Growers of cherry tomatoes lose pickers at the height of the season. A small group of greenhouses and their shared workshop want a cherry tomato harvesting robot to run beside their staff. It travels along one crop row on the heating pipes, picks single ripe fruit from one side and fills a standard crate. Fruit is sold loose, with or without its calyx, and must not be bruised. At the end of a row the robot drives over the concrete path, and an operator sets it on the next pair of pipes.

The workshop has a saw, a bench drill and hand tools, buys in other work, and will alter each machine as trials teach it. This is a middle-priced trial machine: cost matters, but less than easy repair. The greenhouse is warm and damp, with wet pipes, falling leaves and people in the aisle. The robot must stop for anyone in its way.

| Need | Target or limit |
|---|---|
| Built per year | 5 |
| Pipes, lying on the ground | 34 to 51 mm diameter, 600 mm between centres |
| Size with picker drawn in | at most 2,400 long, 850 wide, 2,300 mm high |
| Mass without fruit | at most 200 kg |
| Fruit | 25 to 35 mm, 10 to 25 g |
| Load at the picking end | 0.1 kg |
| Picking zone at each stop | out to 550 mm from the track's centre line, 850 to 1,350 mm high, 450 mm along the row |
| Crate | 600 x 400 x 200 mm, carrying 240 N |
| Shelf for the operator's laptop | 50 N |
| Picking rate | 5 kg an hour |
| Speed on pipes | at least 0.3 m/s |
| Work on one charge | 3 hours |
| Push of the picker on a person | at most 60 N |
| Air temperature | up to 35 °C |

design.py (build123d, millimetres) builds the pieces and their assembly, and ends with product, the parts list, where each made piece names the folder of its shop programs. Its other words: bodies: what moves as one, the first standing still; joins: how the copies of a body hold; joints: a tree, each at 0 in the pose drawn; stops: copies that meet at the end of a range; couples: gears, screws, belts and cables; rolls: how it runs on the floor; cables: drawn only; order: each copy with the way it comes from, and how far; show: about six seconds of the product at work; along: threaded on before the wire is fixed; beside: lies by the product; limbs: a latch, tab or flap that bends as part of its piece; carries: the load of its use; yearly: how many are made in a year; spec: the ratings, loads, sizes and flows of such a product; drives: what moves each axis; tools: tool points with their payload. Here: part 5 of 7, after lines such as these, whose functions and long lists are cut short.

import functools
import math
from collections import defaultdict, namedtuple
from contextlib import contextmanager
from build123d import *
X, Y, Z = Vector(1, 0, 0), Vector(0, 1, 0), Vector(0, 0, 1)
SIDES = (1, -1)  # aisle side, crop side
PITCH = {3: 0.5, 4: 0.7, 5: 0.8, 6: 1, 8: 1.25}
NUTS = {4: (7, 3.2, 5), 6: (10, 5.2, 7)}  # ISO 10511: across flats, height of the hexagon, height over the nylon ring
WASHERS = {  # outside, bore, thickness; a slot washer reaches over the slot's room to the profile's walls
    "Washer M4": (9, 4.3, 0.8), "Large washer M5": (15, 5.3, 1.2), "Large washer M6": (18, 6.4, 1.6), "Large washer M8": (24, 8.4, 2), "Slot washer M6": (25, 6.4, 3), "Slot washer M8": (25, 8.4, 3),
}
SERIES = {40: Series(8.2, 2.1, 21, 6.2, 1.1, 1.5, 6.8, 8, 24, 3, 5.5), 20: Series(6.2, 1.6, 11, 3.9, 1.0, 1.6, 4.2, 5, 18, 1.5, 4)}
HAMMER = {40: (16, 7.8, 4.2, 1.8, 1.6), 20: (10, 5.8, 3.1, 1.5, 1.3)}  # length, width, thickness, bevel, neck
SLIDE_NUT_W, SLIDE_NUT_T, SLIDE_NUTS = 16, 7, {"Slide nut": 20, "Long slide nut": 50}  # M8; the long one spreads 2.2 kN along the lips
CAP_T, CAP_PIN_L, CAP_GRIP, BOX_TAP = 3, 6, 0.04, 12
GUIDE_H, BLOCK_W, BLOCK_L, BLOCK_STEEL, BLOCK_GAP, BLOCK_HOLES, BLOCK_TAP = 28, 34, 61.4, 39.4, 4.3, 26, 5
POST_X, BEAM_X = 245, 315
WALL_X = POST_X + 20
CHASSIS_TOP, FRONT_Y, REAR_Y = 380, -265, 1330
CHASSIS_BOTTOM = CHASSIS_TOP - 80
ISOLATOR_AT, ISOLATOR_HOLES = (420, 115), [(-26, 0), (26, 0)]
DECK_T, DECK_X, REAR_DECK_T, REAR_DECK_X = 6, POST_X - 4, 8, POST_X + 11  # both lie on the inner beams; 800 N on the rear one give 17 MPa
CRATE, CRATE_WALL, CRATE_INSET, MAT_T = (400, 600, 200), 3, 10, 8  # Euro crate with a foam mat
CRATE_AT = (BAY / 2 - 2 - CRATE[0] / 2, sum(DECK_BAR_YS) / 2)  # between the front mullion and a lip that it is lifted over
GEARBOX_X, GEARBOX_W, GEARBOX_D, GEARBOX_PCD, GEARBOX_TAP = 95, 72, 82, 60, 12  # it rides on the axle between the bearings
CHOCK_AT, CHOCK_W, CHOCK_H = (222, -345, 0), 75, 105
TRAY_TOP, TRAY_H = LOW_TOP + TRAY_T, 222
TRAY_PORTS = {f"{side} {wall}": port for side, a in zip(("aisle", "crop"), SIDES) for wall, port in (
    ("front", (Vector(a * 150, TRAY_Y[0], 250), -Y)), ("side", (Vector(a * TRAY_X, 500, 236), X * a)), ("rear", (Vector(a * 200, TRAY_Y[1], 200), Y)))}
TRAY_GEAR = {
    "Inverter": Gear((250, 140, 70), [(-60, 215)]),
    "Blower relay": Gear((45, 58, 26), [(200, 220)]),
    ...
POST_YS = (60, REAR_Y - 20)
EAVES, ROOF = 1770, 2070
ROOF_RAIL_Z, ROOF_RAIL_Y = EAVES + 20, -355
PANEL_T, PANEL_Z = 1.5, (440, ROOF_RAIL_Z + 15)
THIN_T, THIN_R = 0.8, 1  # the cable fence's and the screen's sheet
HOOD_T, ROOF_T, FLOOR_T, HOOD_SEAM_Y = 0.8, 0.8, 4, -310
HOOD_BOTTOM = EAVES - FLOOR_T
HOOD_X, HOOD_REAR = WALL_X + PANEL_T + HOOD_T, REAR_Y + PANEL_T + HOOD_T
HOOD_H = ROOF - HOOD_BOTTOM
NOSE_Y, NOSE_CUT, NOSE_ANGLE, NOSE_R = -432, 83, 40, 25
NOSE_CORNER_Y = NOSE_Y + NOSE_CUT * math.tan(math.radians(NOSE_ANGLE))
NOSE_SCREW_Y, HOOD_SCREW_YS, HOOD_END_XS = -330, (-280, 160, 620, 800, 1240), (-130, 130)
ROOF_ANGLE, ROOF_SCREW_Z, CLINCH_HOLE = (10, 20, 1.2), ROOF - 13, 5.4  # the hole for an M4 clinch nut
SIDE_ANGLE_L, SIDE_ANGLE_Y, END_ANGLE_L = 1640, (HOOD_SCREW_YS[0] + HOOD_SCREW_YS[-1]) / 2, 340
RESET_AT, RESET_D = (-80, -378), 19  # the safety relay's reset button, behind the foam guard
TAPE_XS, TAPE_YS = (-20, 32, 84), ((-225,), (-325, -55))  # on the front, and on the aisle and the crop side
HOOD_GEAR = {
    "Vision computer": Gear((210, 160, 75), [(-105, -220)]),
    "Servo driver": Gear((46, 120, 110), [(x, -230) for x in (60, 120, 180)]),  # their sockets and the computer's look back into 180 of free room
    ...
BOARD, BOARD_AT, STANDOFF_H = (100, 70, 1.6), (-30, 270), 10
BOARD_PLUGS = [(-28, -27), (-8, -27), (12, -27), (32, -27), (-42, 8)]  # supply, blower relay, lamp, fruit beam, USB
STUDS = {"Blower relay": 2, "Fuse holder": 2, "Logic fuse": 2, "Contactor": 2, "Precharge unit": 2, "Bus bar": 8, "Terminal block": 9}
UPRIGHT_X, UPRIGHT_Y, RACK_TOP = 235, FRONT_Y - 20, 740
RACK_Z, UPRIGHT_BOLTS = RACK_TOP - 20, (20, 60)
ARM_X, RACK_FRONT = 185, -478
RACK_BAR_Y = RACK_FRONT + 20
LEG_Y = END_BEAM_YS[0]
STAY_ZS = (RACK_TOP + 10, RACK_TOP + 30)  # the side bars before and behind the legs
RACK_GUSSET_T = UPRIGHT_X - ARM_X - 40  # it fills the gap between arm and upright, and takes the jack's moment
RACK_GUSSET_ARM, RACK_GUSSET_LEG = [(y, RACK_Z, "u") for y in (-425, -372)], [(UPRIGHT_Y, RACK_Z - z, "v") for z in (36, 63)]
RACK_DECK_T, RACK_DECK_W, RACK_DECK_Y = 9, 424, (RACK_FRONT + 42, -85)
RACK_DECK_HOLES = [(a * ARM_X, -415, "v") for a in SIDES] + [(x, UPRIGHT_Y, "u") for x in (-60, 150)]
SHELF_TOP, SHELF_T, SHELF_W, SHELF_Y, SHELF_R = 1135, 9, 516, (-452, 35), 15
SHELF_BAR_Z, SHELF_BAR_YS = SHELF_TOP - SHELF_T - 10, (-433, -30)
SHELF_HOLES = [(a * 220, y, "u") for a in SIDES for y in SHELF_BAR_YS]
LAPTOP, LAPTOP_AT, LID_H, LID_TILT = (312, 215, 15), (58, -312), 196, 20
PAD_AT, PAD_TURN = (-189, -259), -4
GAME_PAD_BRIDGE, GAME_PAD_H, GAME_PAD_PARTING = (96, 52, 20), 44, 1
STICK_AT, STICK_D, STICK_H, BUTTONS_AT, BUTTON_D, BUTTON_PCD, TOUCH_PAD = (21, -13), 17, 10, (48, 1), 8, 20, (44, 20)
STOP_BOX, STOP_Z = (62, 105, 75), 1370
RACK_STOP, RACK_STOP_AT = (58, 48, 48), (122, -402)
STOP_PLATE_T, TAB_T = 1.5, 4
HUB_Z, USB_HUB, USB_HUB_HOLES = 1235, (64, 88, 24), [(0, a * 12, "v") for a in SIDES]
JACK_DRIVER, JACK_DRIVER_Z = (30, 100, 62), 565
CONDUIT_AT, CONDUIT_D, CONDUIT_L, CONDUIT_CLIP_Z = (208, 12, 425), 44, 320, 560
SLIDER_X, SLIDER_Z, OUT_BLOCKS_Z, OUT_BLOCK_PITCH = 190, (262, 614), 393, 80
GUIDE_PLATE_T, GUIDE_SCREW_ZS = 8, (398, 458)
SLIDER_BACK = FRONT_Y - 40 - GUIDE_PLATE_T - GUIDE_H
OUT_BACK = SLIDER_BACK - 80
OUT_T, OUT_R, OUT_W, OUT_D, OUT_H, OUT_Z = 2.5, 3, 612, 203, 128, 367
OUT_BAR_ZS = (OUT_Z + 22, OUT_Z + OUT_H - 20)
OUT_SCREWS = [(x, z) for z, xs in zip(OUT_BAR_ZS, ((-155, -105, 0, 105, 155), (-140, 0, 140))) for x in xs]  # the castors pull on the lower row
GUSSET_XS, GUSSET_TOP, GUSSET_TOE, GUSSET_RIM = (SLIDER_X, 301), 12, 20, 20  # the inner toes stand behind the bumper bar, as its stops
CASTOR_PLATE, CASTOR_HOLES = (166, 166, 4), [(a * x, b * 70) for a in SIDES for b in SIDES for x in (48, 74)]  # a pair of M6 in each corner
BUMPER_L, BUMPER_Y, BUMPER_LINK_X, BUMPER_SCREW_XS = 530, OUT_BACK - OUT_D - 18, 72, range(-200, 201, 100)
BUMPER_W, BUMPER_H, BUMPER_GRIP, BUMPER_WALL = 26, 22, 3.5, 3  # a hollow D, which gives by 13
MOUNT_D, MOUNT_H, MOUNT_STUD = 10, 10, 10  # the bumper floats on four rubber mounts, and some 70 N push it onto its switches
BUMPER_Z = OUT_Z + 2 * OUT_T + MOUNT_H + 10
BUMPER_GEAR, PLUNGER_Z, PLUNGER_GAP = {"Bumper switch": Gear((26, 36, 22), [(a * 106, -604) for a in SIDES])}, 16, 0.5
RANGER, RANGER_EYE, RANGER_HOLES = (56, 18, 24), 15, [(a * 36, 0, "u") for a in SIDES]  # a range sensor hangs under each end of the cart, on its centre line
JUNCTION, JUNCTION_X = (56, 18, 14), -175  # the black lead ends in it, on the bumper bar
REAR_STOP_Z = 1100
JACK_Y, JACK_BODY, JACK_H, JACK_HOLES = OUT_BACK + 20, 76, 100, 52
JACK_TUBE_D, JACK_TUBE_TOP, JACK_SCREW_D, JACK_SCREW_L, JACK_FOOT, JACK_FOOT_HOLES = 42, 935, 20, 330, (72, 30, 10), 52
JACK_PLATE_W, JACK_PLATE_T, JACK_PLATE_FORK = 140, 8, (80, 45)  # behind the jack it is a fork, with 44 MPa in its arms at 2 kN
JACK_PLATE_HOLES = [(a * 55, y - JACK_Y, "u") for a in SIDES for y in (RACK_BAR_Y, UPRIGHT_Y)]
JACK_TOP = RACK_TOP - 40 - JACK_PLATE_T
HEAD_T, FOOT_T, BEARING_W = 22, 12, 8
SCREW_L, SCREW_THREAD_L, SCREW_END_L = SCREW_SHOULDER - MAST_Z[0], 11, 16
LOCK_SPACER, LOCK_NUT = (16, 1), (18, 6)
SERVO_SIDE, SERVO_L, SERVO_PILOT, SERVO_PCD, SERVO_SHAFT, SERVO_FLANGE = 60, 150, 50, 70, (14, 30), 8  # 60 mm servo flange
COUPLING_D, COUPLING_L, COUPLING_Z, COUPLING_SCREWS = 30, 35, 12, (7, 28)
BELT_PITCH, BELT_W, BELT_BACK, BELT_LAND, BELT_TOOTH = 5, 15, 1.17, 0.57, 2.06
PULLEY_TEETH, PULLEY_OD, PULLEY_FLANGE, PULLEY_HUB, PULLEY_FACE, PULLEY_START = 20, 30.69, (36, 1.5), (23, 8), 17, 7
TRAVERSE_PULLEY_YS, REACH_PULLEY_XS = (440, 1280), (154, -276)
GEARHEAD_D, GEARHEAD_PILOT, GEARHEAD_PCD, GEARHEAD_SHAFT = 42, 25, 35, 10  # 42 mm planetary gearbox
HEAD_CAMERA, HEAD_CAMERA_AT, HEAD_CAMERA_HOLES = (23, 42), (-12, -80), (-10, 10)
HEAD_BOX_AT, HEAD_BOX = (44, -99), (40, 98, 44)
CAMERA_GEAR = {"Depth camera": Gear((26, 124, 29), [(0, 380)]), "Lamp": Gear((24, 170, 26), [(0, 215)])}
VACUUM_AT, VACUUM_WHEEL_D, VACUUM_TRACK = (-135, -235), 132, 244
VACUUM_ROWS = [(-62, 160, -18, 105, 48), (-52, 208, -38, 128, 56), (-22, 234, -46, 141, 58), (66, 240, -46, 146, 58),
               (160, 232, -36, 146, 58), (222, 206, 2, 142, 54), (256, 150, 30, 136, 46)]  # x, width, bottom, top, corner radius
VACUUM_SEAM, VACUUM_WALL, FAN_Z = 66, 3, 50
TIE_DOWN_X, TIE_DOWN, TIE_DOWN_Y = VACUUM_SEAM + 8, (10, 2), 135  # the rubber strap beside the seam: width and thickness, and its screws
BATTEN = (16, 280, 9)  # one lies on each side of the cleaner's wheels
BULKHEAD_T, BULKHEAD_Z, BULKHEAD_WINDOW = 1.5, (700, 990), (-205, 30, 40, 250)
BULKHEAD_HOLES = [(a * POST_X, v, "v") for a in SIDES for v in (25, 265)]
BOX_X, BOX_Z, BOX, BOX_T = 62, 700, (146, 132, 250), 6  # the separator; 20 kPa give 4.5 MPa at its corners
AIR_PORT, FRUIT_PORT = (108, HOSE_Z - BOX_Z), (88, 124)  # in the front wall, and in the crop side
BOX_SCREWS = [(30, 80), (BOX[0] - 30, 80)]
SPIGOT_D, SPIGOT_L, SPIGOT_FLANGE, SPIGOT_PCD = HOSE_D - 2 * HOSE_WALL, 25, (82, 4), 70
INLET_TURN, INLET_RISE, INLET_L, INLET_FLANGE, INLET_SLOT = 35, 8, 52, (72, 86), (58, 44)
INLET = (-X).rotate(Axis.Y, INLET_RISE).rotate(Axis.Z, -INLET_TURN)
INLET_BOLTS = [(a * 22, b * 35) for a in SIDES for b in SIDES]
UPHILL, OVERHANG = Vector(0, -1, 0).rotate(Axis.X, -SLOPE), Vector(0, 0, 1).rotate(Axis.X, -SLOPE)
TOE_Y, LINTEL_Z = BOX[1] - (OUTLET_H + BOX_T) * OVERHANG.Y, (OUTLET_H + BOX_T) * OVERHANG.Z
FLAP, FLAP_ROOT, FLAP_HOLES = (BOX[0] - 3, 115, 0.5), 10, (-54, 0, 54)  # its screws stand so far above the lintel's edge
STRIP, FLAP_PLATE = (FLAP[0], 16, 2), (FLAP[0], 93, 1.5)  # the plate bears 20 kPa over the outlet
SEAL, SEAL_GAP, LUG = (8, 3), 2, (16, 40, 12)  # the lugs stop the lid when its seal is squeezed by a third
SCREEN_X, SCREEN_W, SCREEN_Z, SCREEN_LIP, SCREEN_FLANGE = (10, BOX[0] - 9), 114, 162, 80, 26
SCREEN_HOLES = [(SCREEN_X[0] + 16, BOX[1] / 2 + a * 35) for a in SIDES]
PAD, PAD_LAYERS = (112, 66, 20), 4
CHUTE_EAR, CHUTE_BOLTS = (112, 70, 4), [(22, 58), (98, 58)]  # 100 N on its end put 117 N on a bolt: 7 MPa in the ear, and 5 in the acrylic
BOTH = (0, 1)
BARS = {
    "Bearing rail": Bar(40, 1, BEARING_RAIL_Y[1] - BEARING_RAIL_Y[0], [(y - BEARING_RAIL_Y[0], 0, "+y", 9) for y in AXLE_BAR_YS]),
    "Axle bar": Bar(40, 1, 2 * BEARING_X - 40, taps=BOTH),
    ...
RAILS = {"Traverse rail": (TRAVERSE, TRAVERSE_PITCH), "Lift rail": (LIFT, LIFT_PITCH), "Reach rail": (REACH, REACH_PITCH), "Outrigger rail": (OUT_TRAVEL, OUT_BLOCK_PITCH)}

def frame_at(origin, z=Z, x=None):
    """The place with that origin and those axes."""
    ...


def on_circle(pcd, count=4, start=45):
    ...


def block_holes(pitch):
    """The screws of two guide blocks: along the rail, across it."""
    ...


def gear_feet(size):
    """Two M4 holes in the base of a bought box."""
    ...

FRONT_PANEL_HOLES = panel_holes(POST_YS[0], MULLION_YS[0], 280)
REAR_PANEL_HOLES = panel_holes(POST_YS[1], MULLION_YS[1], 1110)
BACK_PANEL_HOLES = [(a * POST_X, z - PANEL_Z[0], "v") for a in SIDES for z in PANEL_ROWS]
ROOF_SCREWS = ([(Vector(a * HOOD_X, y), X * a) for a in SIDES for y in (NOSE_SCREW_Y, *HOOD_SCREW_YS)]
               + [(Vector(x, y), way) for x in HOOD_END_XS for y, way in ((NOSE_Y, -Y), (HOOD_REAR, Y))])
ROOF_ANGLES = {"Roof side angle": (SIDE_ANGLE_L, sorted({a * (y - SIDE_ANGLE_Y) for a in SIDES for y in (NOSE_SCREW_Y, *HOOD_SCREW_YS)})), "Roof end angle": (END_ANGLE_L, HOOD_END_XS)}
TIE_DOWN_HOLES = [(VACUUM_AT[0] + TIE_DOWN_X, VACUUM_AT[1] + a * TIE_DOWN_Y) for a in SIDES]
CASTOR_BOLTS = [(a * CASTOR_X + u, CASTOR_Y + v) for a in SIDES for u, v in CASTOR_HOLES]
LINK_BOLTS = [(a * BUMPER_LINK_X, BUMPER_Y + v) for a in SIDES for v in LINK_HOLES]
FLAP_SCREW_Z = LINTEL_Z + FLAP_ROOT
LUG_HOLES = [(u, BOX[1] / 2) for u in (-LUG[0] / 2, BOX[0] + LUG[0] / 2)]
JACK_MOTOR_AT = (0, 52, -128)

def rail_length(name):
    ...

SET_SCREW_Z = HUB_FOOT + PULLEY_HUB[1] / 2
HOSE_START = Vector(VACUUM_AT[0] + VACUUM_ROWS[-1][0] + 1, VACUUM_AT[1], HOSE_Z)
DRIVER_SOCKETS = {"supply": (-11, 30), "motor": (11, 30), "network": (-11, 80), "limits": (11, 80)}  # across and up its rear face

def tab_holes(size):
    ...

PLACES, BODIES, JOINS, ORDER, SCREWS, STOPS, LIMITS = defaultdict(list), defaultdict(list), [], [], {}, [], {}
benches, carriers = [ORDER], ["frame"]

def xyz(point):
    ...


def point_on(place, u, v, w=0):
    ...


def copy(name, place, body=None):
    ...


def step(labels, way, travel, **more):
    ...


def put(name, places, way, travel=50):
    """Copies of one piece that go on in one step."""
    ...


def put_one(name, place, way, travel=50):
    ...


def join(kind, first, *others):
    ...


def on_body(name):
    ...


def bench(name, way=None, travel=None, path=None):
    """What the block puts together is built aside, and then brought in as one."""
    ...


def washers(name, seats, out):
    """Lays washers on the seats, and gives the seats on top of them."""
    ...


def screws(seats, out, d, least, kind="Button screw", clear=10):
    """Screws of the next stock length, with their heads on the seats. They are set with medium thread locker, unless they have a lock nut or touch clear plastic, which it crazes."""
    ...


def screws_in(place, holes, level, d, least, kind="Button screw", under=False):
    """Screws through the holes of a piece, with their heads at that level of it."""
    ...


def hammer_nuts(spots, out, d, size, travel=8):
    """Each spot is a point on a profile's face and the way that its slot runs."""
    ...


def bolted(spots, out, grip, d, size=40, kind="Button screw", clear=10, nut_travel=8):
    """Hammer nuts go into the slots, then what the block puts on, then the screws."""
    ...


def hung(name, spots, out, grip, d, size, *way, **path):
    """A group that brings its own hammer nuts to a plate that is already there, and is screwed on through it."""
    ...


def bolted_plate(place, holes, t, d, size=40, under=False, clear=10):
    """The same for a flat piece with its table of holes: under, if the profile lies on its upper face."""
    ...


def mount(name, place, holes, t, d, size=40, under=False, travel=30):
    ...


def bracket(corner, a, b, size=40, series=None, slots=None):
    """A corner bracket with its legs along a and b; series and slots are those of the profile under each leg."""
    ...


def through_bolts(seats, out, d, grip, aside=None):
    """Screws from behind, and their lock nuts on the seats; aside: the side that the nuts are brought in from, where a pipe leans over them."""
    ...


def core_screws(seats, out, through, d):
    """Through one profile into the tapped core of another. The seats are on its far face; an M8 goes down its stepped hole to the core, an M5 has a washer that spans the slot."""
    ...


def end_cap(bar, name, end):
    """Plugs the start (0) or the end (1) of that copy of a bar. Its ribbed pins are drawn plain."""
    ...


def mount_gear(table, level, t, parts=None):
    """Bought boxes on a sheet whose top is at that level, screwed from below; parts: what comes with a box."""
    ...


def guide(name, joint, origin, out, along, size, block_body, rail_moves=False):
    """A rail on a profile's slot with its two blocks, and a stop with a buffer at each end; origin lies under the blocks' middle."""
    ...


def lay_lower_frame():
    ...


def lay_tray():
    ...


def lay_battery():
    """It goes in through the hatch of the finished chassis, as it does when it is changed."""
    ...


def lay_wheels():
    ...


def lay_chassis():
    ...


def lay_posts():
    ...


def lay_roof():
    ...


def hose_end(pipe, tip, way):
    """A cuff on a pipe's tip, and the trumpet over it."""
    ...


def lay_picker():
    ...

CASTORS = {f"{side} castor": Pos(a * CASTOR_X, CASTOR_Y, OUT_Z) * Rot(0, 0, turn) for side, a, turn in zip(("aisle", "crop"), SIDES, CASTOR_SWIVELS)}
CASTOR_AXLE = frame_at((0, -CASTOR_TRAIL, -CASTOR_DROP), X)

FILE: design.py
FRONT_RANGER, BUMPER_JUNCTION = frame_at((0, BUMPER_Y, BUMPER_Z - 10), -Z, -X), Pos(JUNCTION_X, BUMPER_Y, BUMPER_Z + 10)


def lay_outrigger_plate():
    sheet = put_one("Outrigger plate", (0, OUT_BACK, OUT_Z), Z)
    join("weld", sheet, *put("Gusset", [frame_at((a * x - OUT_T / 2, OUT_BACK - OUT_T, OUT_Z + OUT_T), X, Y) for a in SIDES for x in GUSSET_XS], Z - Y, 30))
    for body, swivel in CASTORS.items():
        wheel = swivel * CASTOR_AXLE
        step([copy("Castor plate", swivel.position), copy("Castor fork", swivel, body), copy("Castor rim", wheel, body + " wheel"), copy("Castor tyre", wheel, body + " wheel")], -Z, 30)
    through_bolts([(x, y, OUT_Z + OUT_T) for x, y in CASTOR_BOLTS], Z, 6, OUT_T + CASTOR_PLATE[2])
    level = OUT_Z + OUT_T
    mount_gear(BUMPER_GEAR, level, OUT_T, {"Bumper switch": ["Switch plunger"]})
    put("Bumper mount", [(x, y, level) for x, y in LINK_BOLTS], Z, 15)
    put("Nut M4", [frame_at((x, y, OUT_Z), -Z) for x, y in LINK_BOLTS], -Z, 12)
    put("Bumper link", [(a * BUMPER_LINK_X, BUMPER_Y, level + MOUNT_H) for a in SIDES], Z, 20)
    put("Nut M4", [(x, y, BUMPER_Z - 10) for x, y in LINK_BOLTS], Z, 12)
    with hung("bumper", [((a * BUMPER_LINK_X, BUMPER_Y, BUMPER_Z - 10), X) for a in SIDES], -Z, OUT_T, 5, 20, Z, 30):
        bar = put_one("Bumper bar", frame_at((-BUMPER_L / 2, BUMPER_Y, BUMPER_Z), X), Z)
        for end in BOTH:
            end_cap(bar, "Bumper bar", end)
        with bolted([((x, BUMPER_Y - 10, BUMPER_Z), X) for x in BUMPER_SCREW_XS], -Y, BUMPER_GRIP, 4, 20, clear=BUMPER_H):
            put_one("Bumper", frame_at((0, BUMPER_Y - 10, BUMPER_Z), -Y, X), -Y, 30)
        mount("Range sensor", FRONT_RANGER, RANGER_HOLES, TAB_T, 5, 20)
        mount("Bumper junction", BUMPER_JUNCTION, RANGER_HOLES, TAB_T, 5, 20)


def lay_outrigger():
    face = FRONT_Y - 40
    put("Upright", [frame_at((a * UPRIGHT_X, UPRIGHT_Y, CHASSIS_BOTTOM), Z, X * a) for a in SIDES], -Y)
    screws(washers("Slot washer M8", [(a * UPRIGHT_X, face, CHASSIS_BOTTOM + z) for a in SIDES for z in UPRIGHT_BOLTS], -Y), -Y, 8, 55)
    with bench("outrigger", -Y, 60), on_body("outrigger"):
        put("Outrigger bar", [frame_at((20 - SLIDER_X, JACK_Y, z), X) for z in OUT_BAR_ZS], Z)
        for name, a in zip(("Slider", "Crop slider"), SIDES):
            slider = put_one(name, frame_at((a * SLIDER_X, SLIDER_BACK - 40, SLIDER_Z[0]), Z, Y), X * a)
            core_screws([(a * (SLIDER_X + 20), JACK_Y, z) for z in OUT_BAR_ZS], X * a, 40, 8)
            guide("Outrigger rail", "outrigger", (a * SLIDER_X, SLIDER_BACK, OUT_BLOCKS_Z), Y, Z, 40, "frame", rail_moves=True)
            for end in BOTH:
                end_cap(slider, name, end)
            with on_body("frame"):
                put_one("Guide plate", frame_at((a * SLIDER_X, face - GUIDE_PLATE_T * (a < 0), OUT_BLOCKS_Z), -Y * a, X * a), Y, 20)
                screws([(a * SLIDER_X + v, face, OUT_BLOCKS_Z + u) for u, v in block_holes(OUT_BLOCK_PITCH)], Y, 4, GUIDE_PLATE_T + 4)
        with bolted([((x, OUT_BACK, z), X) for x, z in OUT_SCREWS], -Y, OUT_T, 6), bench("castor plate", -Y, 30):
            lay_outrigger_plate()
    screws(washers("Slot washer M6", [(a * UPRIGHT_X, FRONT_Y, z) for a in SIDES for z in GUIDE_SCREW_ZS], Y), Y, 6, 50)


# ---------------------------------------------------------------- rack, jack and shelf
RACK_DECK_TOP = RACK_TOP + RACK_DECK_T


def stop_button(box, place, face, way):
    """A box with its yellow plate and its red button."""
    return step([copy(box, place), copy("Stop plate", face), copy("Stop button", face * Pos(0, 0, STOP_PLATE_T))], way, 30)


def lay_rack_top():
    put_one("Rack bar", frame_at((20 - ARM_X, RACK_BAR_Y, RACK_Z), X), Z)
    for a in SIDES:
        screws([(a * (ARM_X - 20 + SERIES[40].lip), RACK_BAR_Y, RACK_Z)], X * a, 8, 20)
        end_cap(put_one("Rack arm", frame_at((a * ARM_X, RACK_FRONT, RACK_Z), Y, Z), Y), "Rack arm", 0)
    put_one("Rack beam", frame_at((20 - UPRIGHT_X, UPRIGHT_Y, RACK_Z), X, Z), Y)
    core_screws([(a * ARM_X, FRONT_Y, RACK_Z) for a in SIDES], Y, 40, 8)
    jack = Pos(0, JACK_Y, JACK_TOP)
    mount("Jack plate", jack, JACK_PLATE_HOLES, JACK_PLATE_T, 6, under=True)
    screw = copy("Jack screw", (0, JACK_Y, OUT_BAR_ZS[1] + 20), "outrigger")
    step([copy("Jack gearbox", jack), copy("Jack motor", jack * Pos(JACK_MOTOR_AT)), copy("Jack tube", jack), screw], -Z, JACK_TUBE_TOP - JACK_TOP + 10)
    screws_in(jack, on_circle(JACK_HOLES * math.sqrt(2)), JACK_PLATE_T, 6, JACK_PLATE_T + 12)


def lay_rack():
    foot = [((a * JACK_FOOT_HOLES / 2, JACK_Y, OUT_BAR_ZS[1] + 20), X) for a in SIDES]
    with on_body("outrigger"), bolted(foot, Z, JACK_FOOT[2], 6), on_body("frame"), bench("rack top", Z, 260):
        lay_rack_top()
    for a in SIDES:
        core_screws([(a * (UPRIGHT_X + 20), UPRIGHT_Y, RACK_Z)], X * a, 40, 8)
        gusset = frame_at((a * (ARM_X + 20) - RACK_GUSSET_T * (a < 0), 0, 0), X, Y)
        with bolted_plate(gusset, RACK_GUSSET_ARM, RACK_GUSSET_T, 6, under=a < 0), bolted_plate(gusset, RACK_GUSSET_LEG, RACK_GUSSET_T, 6, under=a > 0):
            put_one("Rack gusset", gusset, -Y, 220)
    mount("Jack driver", frame_at((20 - UPRIGHT_X, UPRIGHT_Y, JACK_DRIVER_Z), X, Y), tab_holes(JACK_DRIVER), TAB_T, 5)
    deck, (x, y) = Pos(0, 0, RACK_TOP), RACK_STOP_AT
    with bolted_plate(deck, RACK_DECK_HOLES, RACK_DECK_T, 6), bench("rack deck", Z, 200):
        put_one("Rack deck", deck, Z)
        stop_button("Rack stop box", (x, y, RACK_DECK_TOP), frame_at((x - RACK_STOP[0] / 2, y, RACK_DECK_TOP + RACK_STOP[2] / 2), -X), Z)
        screws_in(Pos(x, y, RACK_TOP), gear_feet(RACK_STOP), 0, 4, RACK_DECK_T + 5, under=True)
    put_one("Rack cap bar", frame_at((10 - POST_X, RACK_BAR_Y, STAY_ZS[0]), X), Z)
    for a in SIDES:
        x = a * POST_X
        bracket((a * (ARM_X + 20), RACK_BAR_Y - 10, RACK_TOP), X * a, -Z, 40, (20, 40), (X, Y))
        with bench(f"shelf leg {a:+}", X * a, 40):
            put_one("Shelf leg", (x, LEG_Y, CHASSIS_TOP), Z)
            for name, y, z, b in (("Front stay", RACK_BAR_Y, STAY_ZS[0], 1), ("Rear stay", LEG_Y + 10, STAY_ZS[1], -1)):
                put_one(name, frame_at((x, y, z), Y, Z), Z)
                core_screws([(x, LEG_Y + b * 10, z)], Y * b, 20, 5)
        core_screws([(a * (POST_X + 10), RACK_BAR_Y + 10, STAY_ZS[0])], X * a, 20, 5)
        bracket((a * (POST_X + 10), LEG_Y, CHASSIS_TOP), X * a, Z, 20, (40, 20))
        bracket((x, POST_YS[0] - 20, STAY_ZS[1] - 10), -Y, -Z, 20, (20, 40))


def lay_shelf():
    under = SHELF_BAR_Z - 10
    with bench("shelf frame", Z, 40):
        put("Shelf bar", [frame_at((10 - POST_X, y, SHELF_BAR_Z), X) for y in SHELF_BAR_YS], Z)
        for a in SIDES:
            end_cap(put_one("Shelf rail", frame_at((a * POST_X, SHELF_BAR_YS[0] - 10, SHELF_BAR_Z), Y, Z), X * a), "Shelf rail", 0)
            core_screws([(a * (POST_X + 10), y, SHELF_BAR_Z) for y in SHELF_BAR_YS], X * a, 20, 5)
    for a in SIDES:
        bracket((a * POST_X, LEG_Y + 10, under), Y, -Z, 20)
        bracket((a * POST_X, POST_YS[0] - 20, under), -Y, -Z, 20, (20, 40))
    shelf = mount("Shelf", Pos(0, 0, SHELF_TOP - SHELF_T), SHELF_HOLES, SHELF_T, 5, 20)
    base, tilt = Vector(*LAPTOP_AT, SHELF_TOP), math.radians(LID_TILT)
    lid = frame_at(base + Vector(0, LAPTOP[1] / 2 - 6, LAPTOP[2]), Vector(0, -math.cos(tilt), math.sin(tilt)), X)
    pad = Pos(*PAD_AT, SHELF_TOP) * Rot(0, 0, PAD_TURN)
    sticks = [("Game pad stick", pad * Pos(a * STICK_AT[0], STICK_AT[1], GAME_PAD_H)) for a in SIDES]
    for parts in ((("Laptop", base), ("Laptop lid", lid), ("Laptop screen", lid * Pos(0, 0, 2))), (("Game pad base", pad), ("Game pad", pad), *sticks)):
        join("rests", step([copy(*part) for part in parts], Z, 50)[0], shelf)


# ---------------------------------------------------------------- suction line
BOX_Y = POST_YS[0] + 20 + BULKHEAD_T
INLET_AT = Vector(BOX_X, BOX_Y + FRUIT_PORT[0], BOX_Z + FRUIT_PORT[1])
VACUUM = Pos(*VACUUM_AT, RACK_DECK_TOP + VACUUM_WHEEL_D / 2)
BLOWER = VACUUM * frame_at((VACUUM_ROWS[0][0] + VACUUM_WALL, 0, FAN_Z), X)


def lay_separator(bulkhead):
    """Inside it are only button heads and the screen's two lock nuts, and it drains through its outlet. Two-part acrylic cement fills the cut edges."""
    (w, d, h), corner = BOX, Vector(BOX_X, BOX_Y, BOX_Z)

    def at(x, y, z):
        return corner + Vector(x, y, z)

    put_one("Bulkhead", bulkhead, Y)
    front = put_one("Separator front", frame_at(at(0, BOX_T, 0), -Y, X), Y)
    put_one("Spigot", frame_at(at(AIR_PORT[0], -BULKHEAD_T, AIR_PORT[1]), -Y, X), -Y)
    through_bolts([at(AIR_PORT[0] + u, -BULKHEAD_T - SPIGOT_FLANGE[1], AIR_PORT[1] + v) for u, v in on_circle(SPIGOT_PCD)], -Y, 4, SPIGOT_FLANGE[1] + BULKHEAD_T + BOX_T)
    through_bolts([at(u, -BULKHEAD_T, v) for u, v in BOX_SCREWS], -Y, 4, BULKHEAD_T + BOX_T)
    with bench("separator inlet", -X, 30):
        inlet = put_one("Separator inlet side", frame_at(corner, X, Y), X)
        spigot = put_one("Inlet spigot", INLET_AT, -X)
        for a in SIDES:
            through_bolts([INLET_AT + Vector(-SPIGOT_FLANGE[1], u, v) for u, v in INLET_BOLTS if a * v > 0], -X, 4, SPIGOT_FLANGE[1] + BOX_T, Z * a)
        hose_end(spigot, INLET_AT + INLET * INLET_L, INLET)
    floor = put_one("Separator floor", frame_at(at(w - BOX_T, TOE_Y, 0), -X, UPHILL), X, w)
    with bench("separator back", Y, 30):
        back = put_one("Separator back", frame_at(at(0, d, 0), -Y, X), Y)
        flap, backing, _ = [put_one(name, frame_at(at(w / 2, y, FLAP_SCREW_Z), Y, -X), Y) for name, y in (("Flap", d), ("Flap plate", d + FLAP[2]), ("Flap strip", d + FLAP[2]))]
        join("glue", flap, backing)
        through_bolts([at(w / 2 + u, d + FLAP[2] + STRIP[2], FLAP_SCREW_Z) for u in FLAP_HOLES], Y, 4, BOX_T + FLAP[2] + STRIP[2])
    for side in (inlet, put_one("Separator side", frame_at(at(w - BOX_T, 0, 0), X, Y), X, 30)):
        join("glue", side, front, back, floor)
        (u, v), way = (LUG_HOLES[0], -X) if side == inlet else (LUG_HOLES[1], X)
        join("glue", side, put_one("Lid lug", at(u, v, h + SEAL_GAP - LUG[2]), way, 10))
    join("glue", front, floor)
    put_one("Chute", corner, -Z, 60)
    for x, way in ((-CHUTE_EAR[2], -X), (w + CHUTE_EAR[2], X)):
        through_bolts(washers("Washer M4", [at(x, y, z) for y, z in CHUTE_BOLTS], way), way, 4, BOX_T + CHUTE_EAR[2] + WASHERS["Washer M4"][2])
    with bench("separator lid", Z, 180):
        lid = put_one("Separator lid", at(0, 0, h + SEAL_GAP), Z)
        join("glue", lid, put_one("Lid seal", at(0, 0, h + SEAL_GAP - SEAL[1]), -Z))
        screen = put_one("Screen", at(0, 0, SCREEN_Z), -Z)
        through_bolts([at(x, y, h + SEAL_GAP - THIN_T) for x, y in SCREEN_HOLES], -Z, 4, BOX_T + THIN_T)
        behind = screen
        for layer in range(1, PAD_LAYERS + 1):
            pad = put_one("Impact pad", frame_at(at(SCREEN_X[1] - layer * PAD[2], (d - PAD[0]) / 2, SCREEN_Z - SCREEN_LIP + 2), X, Y), -X, 20)
            join("glue", behind, pad)
            behind = pad
    put("Thumb screw", [at(u, v, h + SEAL_GAP + BOX_T) for u, v in LUG_HOLES], Z, 20)

def lay_suction():
    bulkhead = frame_at((0, BOX_Y, BULKHEAD_Z[0]), -Y, X)
    with bolted_plate(bulkhead, BULKHEAD_HOLES, BULKHEAD_T, 6, under=True, clear=220), bench("separator", Y, 60):
        lay_separator(bulkhead)
    clip = Vector(*CONDUIT_AT[:2], CONDUIT_CLIP_Z)
    with bolted([((POST_X, POST_YS[0] - 20, CONDUIT_CLIP_Z), Z)], -Y, 4, 6), bench("conduit", -Y, 20):
        join("clamp", put_one("Conduit", CONDUIT_AT, Z), put_one("Conduit clip", clip, -Z, 160))
    hose = put_one("Vacuum hose", HOSE_START, -Y, 30)
    wheels = [copy("Vacuum wheel", VACUUM * frame_at((0, a * VACUUM_TRACK / 2, 0), Y * a)) for a in SIDES]
    cleaner = [copy("Vacuum housing", VACUUM), copy("Vacuum lid", VACUUM), copy("Vacuum motor", BLOWER), copy("Vacuum fan", BLOWER, "blower"), *wheels]
    benches[-1].append({"put": cleaner, "path": [xyz(-X * 20), xyz(Z * 300)]})
    join("press", hose, "Spigot-1", "Vacuum lid-1")
    chord = math.sqrt(BATTEN[2] * (VACUUM_WHEEL_D - BATTEN[2])) + BATTEN[0] / 2 + 0.2
    join("glue", "Rack deck-1", *put("Batten", [(VACUUM_AT[0] + a * chord, VACUUM_AT[1], RACK_DECK_TOP) for a in SIDES], Y, 100))
    put_one("Tie-down", VACUUM * Pos(TIE_DOWN_X, 0, 0), Z, 230)
    screws([(x, y, RACK_TOP + RACK_DECK_T + TIE_DOWN[1]) for x, y in TIE_DOWN_HOLES], Z, 4, 20, clear=260)
    nuts = [copy("Nut M4", frame_at((x, y, RACK_TOP), -Z)) for x, y in TIE_DOWN_HOLES]
    benches[-1].append({"put": nuts, "path": [xyz(-Z * 18), xyz(-X * 50), xyz(-Z * 150)]})
    with bench("crate", path=[Z * 14, -X * 600]):
        crate = put_one("Crate", (*CRATE_AT, CHASSIS_TOP + DECK_T), Z)
        join("rests", put_one("Crate mat", (*CRATE_AT, CHASSIS_TOP + DECK_T + CRATE_WALL), Z, CRATE[2]), crate)
    join("rests", crate, "Deck-1")
    stop = frame_at((-POST_X, POST_YS[0] - 20, STOP_Z), -Y, X)
    with bolted_plate(stop, tab_holes(STOP_BOX), TAB_T, 5):
        stop_button("Stop box", stop, stop * Pos(0, 0, STOP_BOX[2]), -Y)
    mount("USB hub", frame_at((POST_X, POST_YS[0] - 20, HUB_Z), -Y, X), USB_HUB_HOLES, TAB_T, 5)


# ---------------------------------------------------------------- panels, hood and guard
REAR_STOP = frame_at((-POST_X, REAR_Y + PANEL_T, REAR_STOP_Z), Y, -X)


def lay_covers():
    eaves = [[((a * WALL_X, y, ROOF_RAIL_Z), Y) for y in (NOSE_SCREW_Y, *HOOD_SCREW_YS)] for a in SIDES]
    rear = [((x, REAR_Y, ROOF_RAIL_Z), X) for x in HOOD_END_XS]
    grip = PANEL_T + HOOD_T
    hammer_nuts([(point_on(REAR_STOP, u, v, -PANEL_T), Z) for u, v, _ in tab_holes(STOP_BOX)], Y, 5, 40)
    with bolted(eaves[0], X, grip, 6), bolted(eaves[1], -X, grip, 6), bolted(rear, Y, grip, 6):
        aisle = frame_at((WALL_X, 0, PANEL_Z[0]), X, Y)
        mount("Front aisle panel", aisle, FRONT_PANEL_HOLES, PANEL_T, 6)
        mount("Rear aisle panel", aisle, REAR_PANEL_HOLES, PANEL_T, 6)
        mount("Back panel", frame_at((0, REAR_Y, PANEL_Z[0]), Y, -X), BACK_PANEL_HOLES, PANEL_T, 6)
        for a, spots in zip(SIDES, eaves):  # spacers stand in where there is no panel
            put("Hood spacer", [frame_at(at, X * a) for at, _ in spots if a < 0 or at[1] < POST_YS[0]], X * a, 10)
            put_one("Hood side", frame_at((a * HOOD_X - HOOD_T * (a > 0), 0, HOOD_BOTTOM), X, Y), X * a)
        put_one("Hood back", frame_at((0, HOOD_REAR - HOOD_T, HOOD_BOTTOM), Y, -X), Y)
        nose = put_one("Hood nose", (0, 0, HOOD_BOTTOM), -Y, 140)
    join("glue", nose, *put("Seam seal", [frame_at((a * (HOOD_X - HOOD_T), HOOD_SEAM_Y + 0.5, HOOD_BOTTOM), Z, X * a) for a in SIDES], Z, HOOD_H))
    stop_button("Stop box", REAR_STOP, REAR_STOP * Pos(0, 0, STOP_BOX[2]), Y)
    screws_in(REAR_STOP, tab_holes(STOP_BOX), TAB_T, 5, PANEL_T + TAB_T + SERIES[40].grip)
    walls = [("Roof side angle", Vector(a * HOOD_X, SIDE_ANGLE_Y), X * a) for a in SIDES] + [("Roof end angle", Vector(0, y), Y * a) for y, a in zip((HOOD_REAR, NOSE_Y), SIDES)]
    rows = [[at + Z * ROOF_SCREW_Z for at, way in ROOF_SCREWS if way == out] for _, _, out in walls]
    with bench("hood roof", Z, 40):
        roof = put_one("Hood roof", (0, 0, ROOF - ROOF_T), Z)
        for n, ((name, middle, out), seats) in enumerate(zip(walls, rows), 1):
            with bench(f"roof angle {n}", -Z, 20):
                angle = put_one(name, frame_at(middle - out * HOOD_T + Z * (ROOF - ROOF_T), out.cross(Z), -out), -Z)
                join("press", angle, *put("Clinch nut", [frame_at(seat - out * (HOOD_T + ROOF_ANGLE[2]), -out) for seat in seats], -out, 12))
            join("glue", roof, angle)
    for (_, _, out), seats in zip(walls, rows):
        screws(seats, out, 4, HOOD_T + ROOF_ANGLE[2] + 3.5)
    join("glue", roof, put_one("Roof seal", (0, 0, ROOF), Z, 15))
    guard = put_one("Foam guard", (0, 0, HOOD_BOTTOM), -Z, 60)
    join("glue", guard, nose)
    cut = math.radians(NOSE_ANGLE)
    tapes = [((x, NOSE_Y), -Y) for x in TAPE_XS] + [((a * HOOD_X, y), X * a) for a, ys in zip(SIDES, TAPE_YS) for y in ys]
    tapes.append(((HOOD_X - NOSE_CUT / 2, (NOSE_Y + NOSE_CORNER_Y) / 2), Vector(math.sin(cut), -math.cos(cut))))
    tapes = [copy("Tape", frame_at((*at, HOOD_BOTTOM), Z, out)) for at, out in tapes]
    benches[-1].append({"put": tapes, "in_place": "wound"})  # each is stuck on, and laid round the foam by hand
    join("glue", guard, *tapes)


for stage in (lay_lower_frame, lay_tray, lay_wheels, lay_chassis, lay_battery, lay_posts, lay_roof, lay_picker, lay_outrigger, lay_rack, lay_suction, lay_shelf, lay_covers):
    stage()
put_one("Chock", CHOCK_AT, -Y, 60)


# ================================================================ the parts list
PIECES = {}
PROFILE, PLATE, SHEET, STAINLESS, STEEL = "aluminium 6063-T6", "aluminium 6061-T6", "aluminium 5052-H32", "stainless steel 304", "mild steel"


def made(material, finish, *names, **more):
    for name in names:
        PIECES[name] = {"folder": name.lower().replace(" ", "_"), "material": material, "finish": finish, **more}


def bought(what, *parts):
    """One article as it is sold. Each of its parts has a name, a material, a finish and its grams, and may have threads."""
    for name, material, finish, grams, *threads in parts:
        PIECES[name] = {"bought": what, "material": material, "finish": finish, "grams": grams, **({"threads": threads} if threads else {})}


def thread(d, start, end, male=False, pitch=None):
    return {"male": male, "d": d, "pitch": pitch or PITCH[d], "from": xyz(start), "to": xyz(end)}


def taps(d, places, z0, z1):
    return [thread(d, (u, v, z0), (u, v, z1)) for u, v in places]


def bought_box(name, what, finish, grams, size=None, material="ABS"):
    bought(what, (name, material, finish, grams, *taps(4, gear_feet(size or {**TRAY_GEAR, **HOOD_GEAR, **CAMERA_GEAR}[name].size), 0, BOX_TAP)))


made(PROFILE, "anodised aluminium", *BARS, *ROOF_ANGLES)
made(SHEET, "#f2f3f4 paint", "Hood nose", "Hood side", "Hood back", "Hood roof")
made("ASA", "#f2f3f4 plastic", "Front aisle panel", "Rear aisle panel", "Back panel")
made("ASA", "#a8a8a2 plastic", "Skirt")
made("ASA", "#3f9a62 plastic", "Camera shade")
made("ASA", "#86c486 plastic", "Fruit baffle")
made("plywood", "plywood", "Shelf", "Hood floor", "Crate lip")
made("plywood", "#96978c paint", "Deck", "Rear deck")
made("plywood", "#3a3a3c paint", "Rack deck", "Batten")
made(SHEET, "aluminium", "Tray", "Battery strap", "Bulkhead", "Motor bracket", "Idler bracket", "Lift plate", "Flap plate", "Camera plate", "Cable fence")
made(SHEET, "black paint", "Beam tie", "Bumper link")
made(PLATE, "aluminium", "Motor plate", "Jack plate", "Lower traverse plate", "Upper traverse plate", "Guide plate", "Rack gusset", "Reach carriage", "Head plate", "Belt block",
     "Screw head", "Screw foot", "Motor stand", "Nut block", "Axle spacer", "Stop block", "Beam end", "Lift rib")
made(PLATE, "black anodised aluminium", "Wheel hub")
made(STAINLESS, "stainless steel", "Outrigger plate", "Gusset", "Screen", "Flap strip")
made("steel C45", "ground steel", "Drive axle", "Idle axle")
made("acetal (POM)", "#1c1c1e plastic", "Rail wheel")
made("PA12", "white plastic", "Nozzle", "Spigot", "Inlet spigot", "Hose guide", "Nip guard", "Cable clamp", "Clamp block", "Chute")
made("PA12", "black plastic", "Head block", "Lead holder")
made("PA12", "#14803e plastic", "Camera housing")
made("silicone", "#e8ece8 rubber", "Lip")
made("rubber EPDM", "#e8ece8 rubber", "Flap")
made("rubber NR", "black rubber", "Buffer")
made("acrylic", "clear", "Separator front", "Separator back", "Separator side", "Separator inlet side", "Separator floor", "Separator lid", "Lid lug")
made("foam", "#d8d8d2 rubber", "Impact pad", "Crate mat", "Lid seal", "Battery pad")
made("FR4", "green plastic", "IO board")

for name, (kind, d, length) in SCREWS.items():
    PIECES[name] = {"bought": f"{'ISO7380' if kind == 'Button screw' else 'ISO4762'} M{d}x{length}", "material": STAINLESS, "finish": "stainless steel"}
for name, standard in {**{f"Nut M{d}": f"ISO10511 M{d}" for d in NUTS}, "Washer M4": "ISO7089 M4", "Set screw": "ISO4026 M4x6", "Clinch nut": "CLINCH M4", "Insert": "INSERT M4x6",
                       **{f"Bearing {size} {side}": f"BEARING {size}" for size in (6000, 6001) for side in ("inner", "outer")}}.items():
    PIECES[name] = {"bought": standard}
for size, ds, grams in ((40, (4, 5, 6), 3.3), (20, (4, 5), 1)):
    _, _, thick, _, neck = HAMMER[size]
    for d in ds:
        bought(f"hammer nut with spring ring for profile {size}, slot {int(SERIES[size].slot)}, M{d}", (f"Hammer nut {size} M{d}", STEEL, "zinc steel", grams, *taps(d, [(0, 0)], neck, -thick)))
for size, grams in ((40, 35), (20, 7)):
    bought(f"die-cast corner bracket for profile {size}", (f"Corner bracket {size}", "aluminium A380", "aluminium", grams))
for size, cells, grams in ((40, 1, 5), (40, 2, 10), (20, 1, 1.3), (20, 2, 2.6), (20, 3, 3.9)):
    bought(f"end cap for profile {size} x {size * cells}", (f"End cap {size}x{size * cells}", "PA6", "black plastic", grams))
for name, grams in zip(SLIDE_NUTS, (15, 41)):
    bought(f"slide-in nut for profile 40, slot 8, M8, {SLIDE_NUTS[name]} long", (name, STEEL, "zinc steel", grams, *taps(8, [(0, 0)], SLIDE_NUT_T, 0)))
bought("bearing lock nut M12 x 1 with locking set screw", ("Lock nut", "steel C45", "blackened steel", 8, thread(12, (0, 0, 0), (0, 0, LOCK_NUT[1]), pitch=1)))
bought("knurled thumb screw M4 x 16, with collar, head 16 x 9.5", ("Thumb screw", STAINLESS, "stainless steel", 9, thread(4, (0, 0, 0), (0, 0, -16), True)))
bought("rubber sleeve grommet 30 x 24", ("Grommet", "rubber EPDM", "black rubber", 3))
bought("flange bolt DIN 6921 M8 x 25", ("Flange bolt", STEEL, "zinc steel", 18, thread(8, (0, 0, 0), (0, 0, -25), True)))
for name, grams in (("Large washer M5", 1.5), ("Large washer M6", 2.8), ("Large washer M8", 6.3), ("Slot washer M6", 10.9), ("Slot washer M8", 10.3)):
    bought("washer {1} x {0} x {2}".format(*WASHERS[name]), (name, STAINLESS, "stainless steel", grams))
bought("nylon spacer 6.4 x 18 x 1.5", ("Hood spacer", "PA6", "white plastic", 0.5))
bought("spacer ring 12 x 16 x 1", ("Lock spacer", STEEL, "bright steel", 0.7))
bought("hexagon standoff M3 x 10", ("Standoff", "brass", "brass", 1.6, *taps(3, [(0, 0)], 0, STANDOFF_H)))
bought("parallel key DIN 6885 A 6 x 6 x 32", ("Key", "steel C45", "bright steel", 8.6))
bought("dowel sleeve 10 p6 x 8.2 x 17", ("Dowel sleeve", "steel C45", "ground steel", 3.4))
bought("rubber buffer mount 10 x 10 M4, two studs 10 mm",
       ("Bumper mount", "rubber", "black rubber", 4, thread(4, (0, 0, 0), (0, 0, -MOUNT_STUD), True), thread(4, (0, 0, MOUNT_H), (0, 0, MOUNT_H + MOUNT_STUD), True)))
bought("bonded rubber bush 20 x 6 with flanged steel sleeve", ("Bush", "rubber", "black rubber", 3), ("Bush sleeve", STEEL, "zinc steel", 11))

bought("pillow block UCP204, shaft 20", ("Pillow block", "cast iron", "dark grey paint", 588), ("Pillow ring", "bearing steel", "bright steel", 72))
bought("pneumatic wheel 300 x 65 with keyed hub 20", ("Tyre", "rubber", "black rubber", 700), ("Tyre rim", "aluminium A356", "dark grey paint", 900))
bought("brushless geared motor 24 V 200 W, 100:1 right-angle hollow-shaft gearbox, with encoder and spring brake",
       ("Wheel gearmotor", "aluminium A380", "dark grey paint", 3900,
        *[thread(6, (a * GEARBOX_W / 2, u, v), (a * (GEARBOX_W / 2 - GEARBOX_TAP), u, v)) for a in SIDES for u, v in on_circle(GEARBOX_PCD)]),
       ("Gearmotor sleeve", "steel C45", "bright steel", 520))
bought("wheel chock 140 x 75", ("Chock", "HDPE", "#d8a514 plastic", 380))
bought("swivel castor with pneumatic wheel 2.50-4, 100 kg", ("Castor plate", STEEL, "zinc steel", 850), ("Castor fork", STEEL, "zinc steel", 1200),
       ("Castor rim", STEEL, "zinc steel", 450), ("Castor tyre", "rubber", "#38332f rubber", 650))
bought("hollow rubber D bumper 26 x 22, wall 3, for screwing on", ("Bumper", "rubber", "#ecd83c rubber", 145))
bought("safety limit switch with sprung plunger, 2 to trip and 9 of travel, two NC contacts 24 V 3 A, IP67",
       ("Bumper switch", "PA6", "black plastic", 45, *taps(4, gear_feet(BUMPER_GEAR["Bumper switch"].size), 0, BOX_TAP)), ("Switch plunger", STAINLESS, "stainless steel", 3))
bought("safety switching edge 26 x 60 with its C-rail, two channels, 24 V", ("Switching edge", "rubber EPDM", "#ecd83c rubber", 400), ("Edge rail", PROFILE, "aluminium", 100))
bought("ultrasonic safety range sensor 24 V, 0.7 m wide, with a slow field of 1 m and a stop field of 0.3 m, each on two channels, IP65", ("Range sensor", "PA6", "black plastic", 50))
bought("sensor junction box 24 V, two ways, with moulded lead, IP67", ("Bumper junction", "PA6", "black plastic", 30))
bought("self-locking worm screw jack 2 kN, lead screw 20, with motor 24 V 120 W, Hall counter and end switches",
       ("Jack gearbox", "aluminium A380", "#8c9092 paint", 1900, *taps(6, on_circle(JACK_HOLES * math.sqrt(2)), 0, -14)), ("Jack motor", STEEL, "black paint", 1400),
       ("Jack tube", STEEL, "black paint", 320), ("Jack screw", "steel C45", "bright steel", 1000))
for name in RAILS:
    bought(f"profile rail 15, {rail_length(name)} long", (name, "bearing steel", "ground steel", round(1.45 * rail_length(name))))
bought("carriage for profile rail 15, standard, 11.4 kN", ("Guide block", "bearing steel", "ground steel", 180, *taps(4, on_circle(BLOCK_HOLES * math.sqrt(2)), GUIDE_H, GUIDE_H - BLOCK_TAP)))
bought("servo motor 24 V 100 W with absolute encoder and 5:1 planetary gearbox for 600 N radial load at 13 mm",
       ("Belt servo", "aluminium A380", "black paint", 850, *taps(4, on_circle(GEARHEAD_PCD), 0, -9)), ("Belt servo shaft", "steel C45", "bright steel", 35))
bought("timing pulley HTD 5M, 20 teeth, bore 10", ("Pulley", PLATE, "aluminium", 39, thread(4, (PULLEY_HUB[0] / 2, 0, SET_SCREW_Z), (GEARHEAD_SHAFT / 2, 0, SET_SCREW_Z))))
bought("toothed idler HTD 5M, 20 teeth, on ball bearings", ("Idler", PLATE, "aluminium", 36), ("Idler sleeve", STEEL, "bright steel", 20))
BELT_SPANS = {"Traverse belt": TRAVERSE_PULLEY_YS[1] - TRAVERSE_PULLEY_YS[0], "Reach belt": REACH_PULLEY_XS[0] - REACH_PULLEY_XS[1]}
for name, span in BELT_SPANS.items():
    length = 2 * span + PULLEY_TEETH * BELT_PITCH
    bought(f"timing belt HTD 5M, 15 wide, endless, {length} long", (name, "rubber", "black rubber", round(0.06 * length)))
bought("toothed clamp plate for belt HTD 5M, 15 wide", ("Belt clamp", PLATE, "aluminium", 14))
bought("ball screw and nut 16 x 10, ends machined, 10.8 kN",
       ("Ball screw", "bearing steel", "bright steel", 1560, thread(12, (0, 0, 2 * BEARING_W), (0, 0, 2 * BEARING_W + SCREW_THREAD_L), True, 1)), ("Ball nut", "bearing steel", "grey steel", 240))
bought("jaw coupling 30 x 35 with set screws, bores 10 and 14",
       ("Coupling", PLATE, "aluminium", 50, *[thread(4, (-COUPLING_D / 2, 0, z), (-d / 2, 0, z)) for d, z in zip((10, SERVO_SHAFT[0]), COUPLING_SCREWS)]))
bought("servo motor 24 V 200 W, flange 60, with absolute encoder and power-off brake", ("Lift servo", "aluminium A380", "black paint", 1300), ("Lift servo shaft", "steel C45", "bright steel", 90))

bought("double-insulated canister vacuum cleaner with universal motor 100 V 600 W, filter and thermal cut-out", ("Vacuum housing", "ABS", "#b4b2aa paint", 800), ("Vacuum lid", "ABS", "#aaa396 paint", 700),
       ("Vacuum wheel", "PP", "#a2a39b plastic", 110), ("Vacuum motor", STEEL, "zinc steel", 1150), ("Vacuum fan", SHEET, "aluminium", 80))
bought("suction hose 48 with tapered cuff", ("Vacuum hose", "rubber", "#9d9fa0 rubber", 300))
bought("clear food-grade polyurethane stretch hose, bore 40, 0.25 to 1.25 m, with two screw-in cuffs for spigots of 48",
       ("Hose cuff", "rubber EPDM", "#dfe3e2 rubber", 150))  # each cuff with half of the hose
bought("rubber tie-down strap 10 x 2 with eyes, 480 long", ("Tie-down", "rubber EPDM", "#aaa69c rubber", 16))
bought("Euro crate 600 x 400 x 200", ("Crate", "PP", "#34373a plastic", 1700))
bought("corrugated conduit 44", ("Conduit", "PA6", "#a4a4a0 plastic", 70))
bought("conduit clip 44", ("Conduit clip", "PA6", "#a4a4a0 plastic", 10))
bought("foam edge guard, self-adhesive", ("Foam guard", "foam", "#d9788c rubber", 60))
bought("self-adhesive EPDM angle seal 15 x 8", ("Roof seal", "rubber EPDM", "#f2f3f4 rubber", 115))
bought("self-adhesive EPDM T-seal 12 x 2", ("Seam seal", "rubber EPDM", "#9d9fa0 rubber", 4))
bought("cloth curing tape 50 wide", ("Tape", "fabric", "#7fcb86 plastic", 1))

bought("LiFePO4 battery 25.6 V 80 Ah with protection board for 100 A, 200 A peak, and thermistor", ("Battery", "ABS", "#2a2c30 plastic", 17000))
bought("battery isolator switch 48 V 150 A, sealed, with rear cover", ("Isolator", "PA6", "#b02820 plastic", 180, *taps(4, ISOLATOR_HOLES, 0, -10)))
bought("charging socket 29 V 20 A, fused", ("Charge socket", "PA6", "black plastic", 70, *taps(4, ISOLATOR_HOLES, 0, 10)))
bought_box("Fuse holder", "fuse holder with fuse 100 A 32 V", "black plastic", 90)
bought_box("Logic fuse", "fuse holder with fuse 15 A 32 V", "black plastic", 25)
bought_box("Contactor", "sealed contactor 24 V coil, 150 A, with mirror contact", "black plastic", 300)
bought_box("Precharge unit", "precharge unit 24 V with relay 30 A, resistor 1 ohm 50 W, time-out 1 s, voltage-sensing coil output and ready contact", "black plastic", 100)
bought_box("Bus bar", "fused distribution block 32 V 150 A, with minus and logic rails and drive ways of 60, 50, 40 and 15 A", "black plastic", 220)
bought_box("Inverter", "isolated sine inverter 24 V to 100 V 1000 W, 2 kW surge, with fan, remote enable input, 10 A output fuse and 15 mA earth leakage breaker", "aluminium", 2200, material=PLATE)
bought("axial fan 120 x 25, 24 V 4 W, 130 m3/h, IP55", ("Tub fan", "PBT-GF30", "black plastic", 150))
bought("filter grille for fan 120, with washable mat", ("Filter grille", "ABS", "black plastic", 35))
bought_box("Blower relay", "solid-state relay 240 V 25 A with soft start, input 12 V, shrouded", "black plastic", 110)
bought_box("Wheel driver", "sealed IP65 two-channel brushless driver 24 V 2 x 20 A with brake outputs, safe stop inputs, encoder outputs and CAN", "black paint", 560, material=PLATE)
bought_box("Vision computer", "fanless vision computer 19 V 60 W", "dark grey paint", 1900, material=PLATE)
bought_box("Servo driver", "servo driver 24 V 10 A, 30 A peak, with brake output", "dark grey plastic", 380)
bought_box("Network switch", "network switch 12 V 3 W, five ports", "dark grey paint", 180)
bought_box("Converter", "DC converter 24 V to 12 or 19 V, 100 W", "aluminium", 260, material=PLATE)
bought_box("Safety relay", "configurable safety relay 24 V with ten input pairs, two encoder inputs for speed and direction, field switching, three safe output pairs, "
           "contactor feedback, monitored reset and USB", "yellow plastic", 260)
bought_box("Terminal block", "fused terminal block 32 V, nine ways: feed and minus 76 A, outputs 30 A", "grey plastic", 160)
bought_box("Depth camera", "colour and depth camera, 90 x 65 degrees, USB 5 V 3.5 W", "aluminium", 110, material=PLATE)
bought_box("Lamp", "LED bar lamp 12 V 10 W, 120 degrees", "aluminium", 160, material=PLATE)
bought_box("Head box", "sensor junction box 12 V with USB repeater", "black plastic", 90, HEAD_BOX)
bought("short-range depth camera, USB 5 V 1.5 W", ("Head camera", PLATE, "aluminium", 60, *taps(4, [(0, v) for v in HEAD_CAMERA_HOLES], 0, 8)))
bought("through-beam sensor 6 mm, 12 V", ("Beam sensor", STAINLESS, "stainless steel", 6))
bought("inductive limit sensor 24 V, 4 mm range on all metals, normally closed", ("Limit sensor", "ABS", "black plastic", 12))
bought("DC motor driver 24 V 10 A with CAN, boxed", ("Jack driver", "ABS", "#1d5a40 plastic", 170))
bought("powered USB hub 12 V, four ports", ("USB hub", "ABS", "#d5d8d6 plastic", 110))
bought("emergency stop station, 40 mm head, two NC contacts 24 V 3 A", ("Stop box", "PC", "#a9aaa2 plastic", 190), ("Stop plate", "PC", "#e0a416 plastic", 4), ("Stop button", "PC", "#c8202c plastic", 35),
       ("Rack stop box", "PC", "#dcdcda plastic", 110, *taps(4, gear_feet(RACK_STOP), 0, BOX_TAP)))
bought("momentary push button 19 mm with moulded lead, IP65, 24 V 2 A", ("Reset button", STAINLESS, "stainless steel", 25, thread(RESET_D, (0, 0, 0), (0, 0, -16), True, 1)))
bought("panel nut M19 x 1", ("Reset nut", "brass", "nickel", 4, thread(RESET_D, (0, 0, 0), (0, 0, 3), pitch=1)))
bought("14 inch laptop computer 19 V 45 W", ("Laptop", "PC-ABS", "#34353b plastic", 900), ("Laptop lid", "PC-ABS", "#34353b plastic", 300), ("Laptop screen", "glass", "#4a4d58 plastic", 120))
bought("wireless game controller", ("Game pad", "ABS", "#eeeef0 plastic", 90), ("Game pad base", "ABS", "black plastic", 170), ("Game pad stick", "ABS", "black plastic", 10))


# ================================================================ cables and hoses
# Supply rails
#   battery 25.6 V 80 Ah -> fuse 100 A -> isolator, 16 mm2; its minus goes straight to the bus bar; the fused charging socket joins before the isolator
#   isolator -> fuse 15 A -> logic rail, 24 V 10 A, on the bus bar: 2.5 mm2
#   isolator -> two contactors in series -> drive rail, 24 V, on the bus bar: 16 mm2
#     its loads, rated and peak: inverter 27 A, wheels 20 and 40, servos 19 and 52, jack 6 and 10; together 72 A, and 129 for seconds
#     the precharge unit bridges the second contactor with 1 ohm, 26 A at first, and lets it close once the rail stands at 90%: the 20 mF take 0.06 s and 7 J,
#     and even 1.3 A of idle drivers leave 95%. Only then does its ready contact enable the inverter
#   drive rail, 40 A way -> inverter, 100 V 6 A, its case bonded to the tray's stud -> blower relay -> white cord -> vacuum cleaner
#   drive rail, 60 A way, and minus, 10 mm2, and logic rail -> three cables up the crop post -> terminal block in the hood
#   logic rail -> the tub's fan, 0.2 A, safety relay with the range sensors, and converters, 12 V 8 A and 19 V 5 A; the laptop runs on its own battery
#   12 V -> IO board, network switch and USB hub; 19 V -> computer
#   with the blower on for two thirds of the time the robot takes 600 W, and a charge lasts 3.4 hours
# Drivers and inputs
#   wheel motors, brakes and encoders: wheel driver, 2 x 20 A on the 50 A way, one hybrid cable each; CAN to the computer through the conduit
#   jack motor, Hall counter and end switches: jack driver, 10 A on the 15 A way; CAN goes on to it from the wheel driver
#   traverse, lift and reach motors, encoders, limit sensors and the lift's brake: servo drivers 1, 2 and 3, 10 A and 30 A peak, through the black loops
#   head camera and fruit beam: head box, then the green harness and its black loops to the computer and the IO board
#   lamp and blower relay: outputs of the IO board; main camera: USB hub, then the computer; servo drivers, computer and laptop: network switch
#   three stop buttons, the front bumper's switches and the rear switching edge: two channels of the safety relay, which drops both contactors,
#     so that the drives stop and the brakes close; their mirror contacts report back in the coils' cable
#   the reset button under the hood's nose closes them again; with the bumper or the edge still pressed, the cart may only creep away from it
#   range sensors: the safety relay reads speed and way of travel from both wheel encoders, in its own cable to the wheel driver, and heeds only
#     the sensor that looks that way, and neither at rest. They work the wheel driver's safe stop alone, so that picker and blower run on
#     the cart stops within 100 from 0.38 m/s on wet pipes, and within 65 from 0.47 m/s on the floor. With anything in the slow field, 1,000 ahead,
#     the relay holds it to 0.06 m/s, and in the stop field, 300 ahead, it stops it; it tells the computer which over USB
#     from 0.06 m/s the cart stops in 4: the bumper has 5.5 from its switches' trip to the gussets and 13 in its rubber, and the rear edge 33
# A lead to a load is drawn as one line with all its cores, and the ties that hold the fixed runs to the slots are left off
CABLES = []
BLACK, RED, WHITE, GREY, GREEN = "black rubber", "#a82420 rubber", "#e6e6e2 rubber", "#a6a8a8 rubber", "#2f9160 rubber"


def cable(d, finish, *route, bend=4):
    """Straight from point to point, and round each corner on so many diameters. A body's name holds for the points after it; between two bodies the cable hangs free."""
    runs, through = [("frame", [])], []
    for item in route:
        runs.append((item, [])) if isinstance(item, str) else runs[-1][1].append(Vector(item))
    for body, points in (run for run in runs if run[1]):
        legs = [b - a for a, b in zip(points, points[1:])]
        room = [leg.length * (0.96 if k in (0, len(legs) - 1) else 0.49) for k, leg in enumerate(legs)]
        ways = [leg.normalized() for leg in legs]
        spots = [(points[0], ways[0])]
        for k, corner in enumerate(points[1:-1]):
            back = min(bend * d * math.tan(math.radians(max(ways[k].get_angle(ways[k + 1]), 10)) / 2), room[k], room[k + 1])
            spots += [(corner - ways[k] * back, ways[k]), (corner + ways[k + 1] * back, ways[k + 1])]
        through += [[body, xyz(point), xyz(way)] for point, way in spots + [(points[-1], ways[-1])]]
    CABLES.append({"d": d, "finish": finish, "through": through})


def gear_place(name, n):
    gear, level = (TRAY_GEAR[name], TRAY_TOP) if name in TRAY_GEAR else (HOOD_GEAR[name], EAVES)
    return Vector(*gear.places[n - 1], level), gear.size


def stud(name, k, level, n=1):
    """From the k-th stud of a box up to a level."""
    (base, (w, d, h)), count = gear_place(name, n), STUDS[name]
    top = base + Z * h + (Y * d if d >= w else X * w) * (0.8 * (k - (count + 1) / 2) / count)
    return [top, Vector(top.X, top.Y, level)]


def plug(name, way, across, level, n=1, out=20, up=None):
    """From a box's side, a little way out, and up to a level."""
    base, (w, d, h) = gear_place(name, n)
    at = base + Vector(way.X * w / 2, way.Y * d / 2, up or h / 5) + way.cross(Z) * across
    lead = at + way * out
    return [at, lead, Vector(lead.X, lead.Y, level)]


def driver_plug(n, socket, level):
    across, up = DRIVER_SOCKETS[socket]
    return plug("Servo driver", Y, across, level, n, 80 - up / 2, up)


def bus(way, level):
    return stud("Bus bar", 1 + ("jack", "servos", "inverter", "wheels", "feed", "logic", "charger minus", "minus").index(way), level)


def out_of_tray(name, lane):
    """From inside the tub through a grommet, in one of its five lanes."""
    (at, out), turn = TRAY_PORTS[name], math.radians(72 * lane)
    spot = at + (out.cross(Z) * math.sin(turn) + Z * math.cos(turn)) * 7.5
    return [spot - out * 35, spot + out * 35]


def link(d, finish, start, end, *between):
    cable(d, finish, *start, *between, *end[::-1], bend=3.5)


def board_plug(k, level):
    at = Vector(BOARD_AT[0] + BOARD_PLUGS[k][0], BOARD_AT[1] + BOARD_PLUGS[k][1], EAVES + STANDOFF_H + BOARD[2])
    return [at, Vector(at.X, at.Y, level)]


def loops(centre, u, v, radius, turns, drift):
    """Corner points of a loose coil."""
    return [Vector(centre) + (u * math.cos(k * math.pi / 3) + v * math.sin(k * math.pi / 3)) * radius + drift * (k / 6) for k in range(round(6 * turns) + 1)]
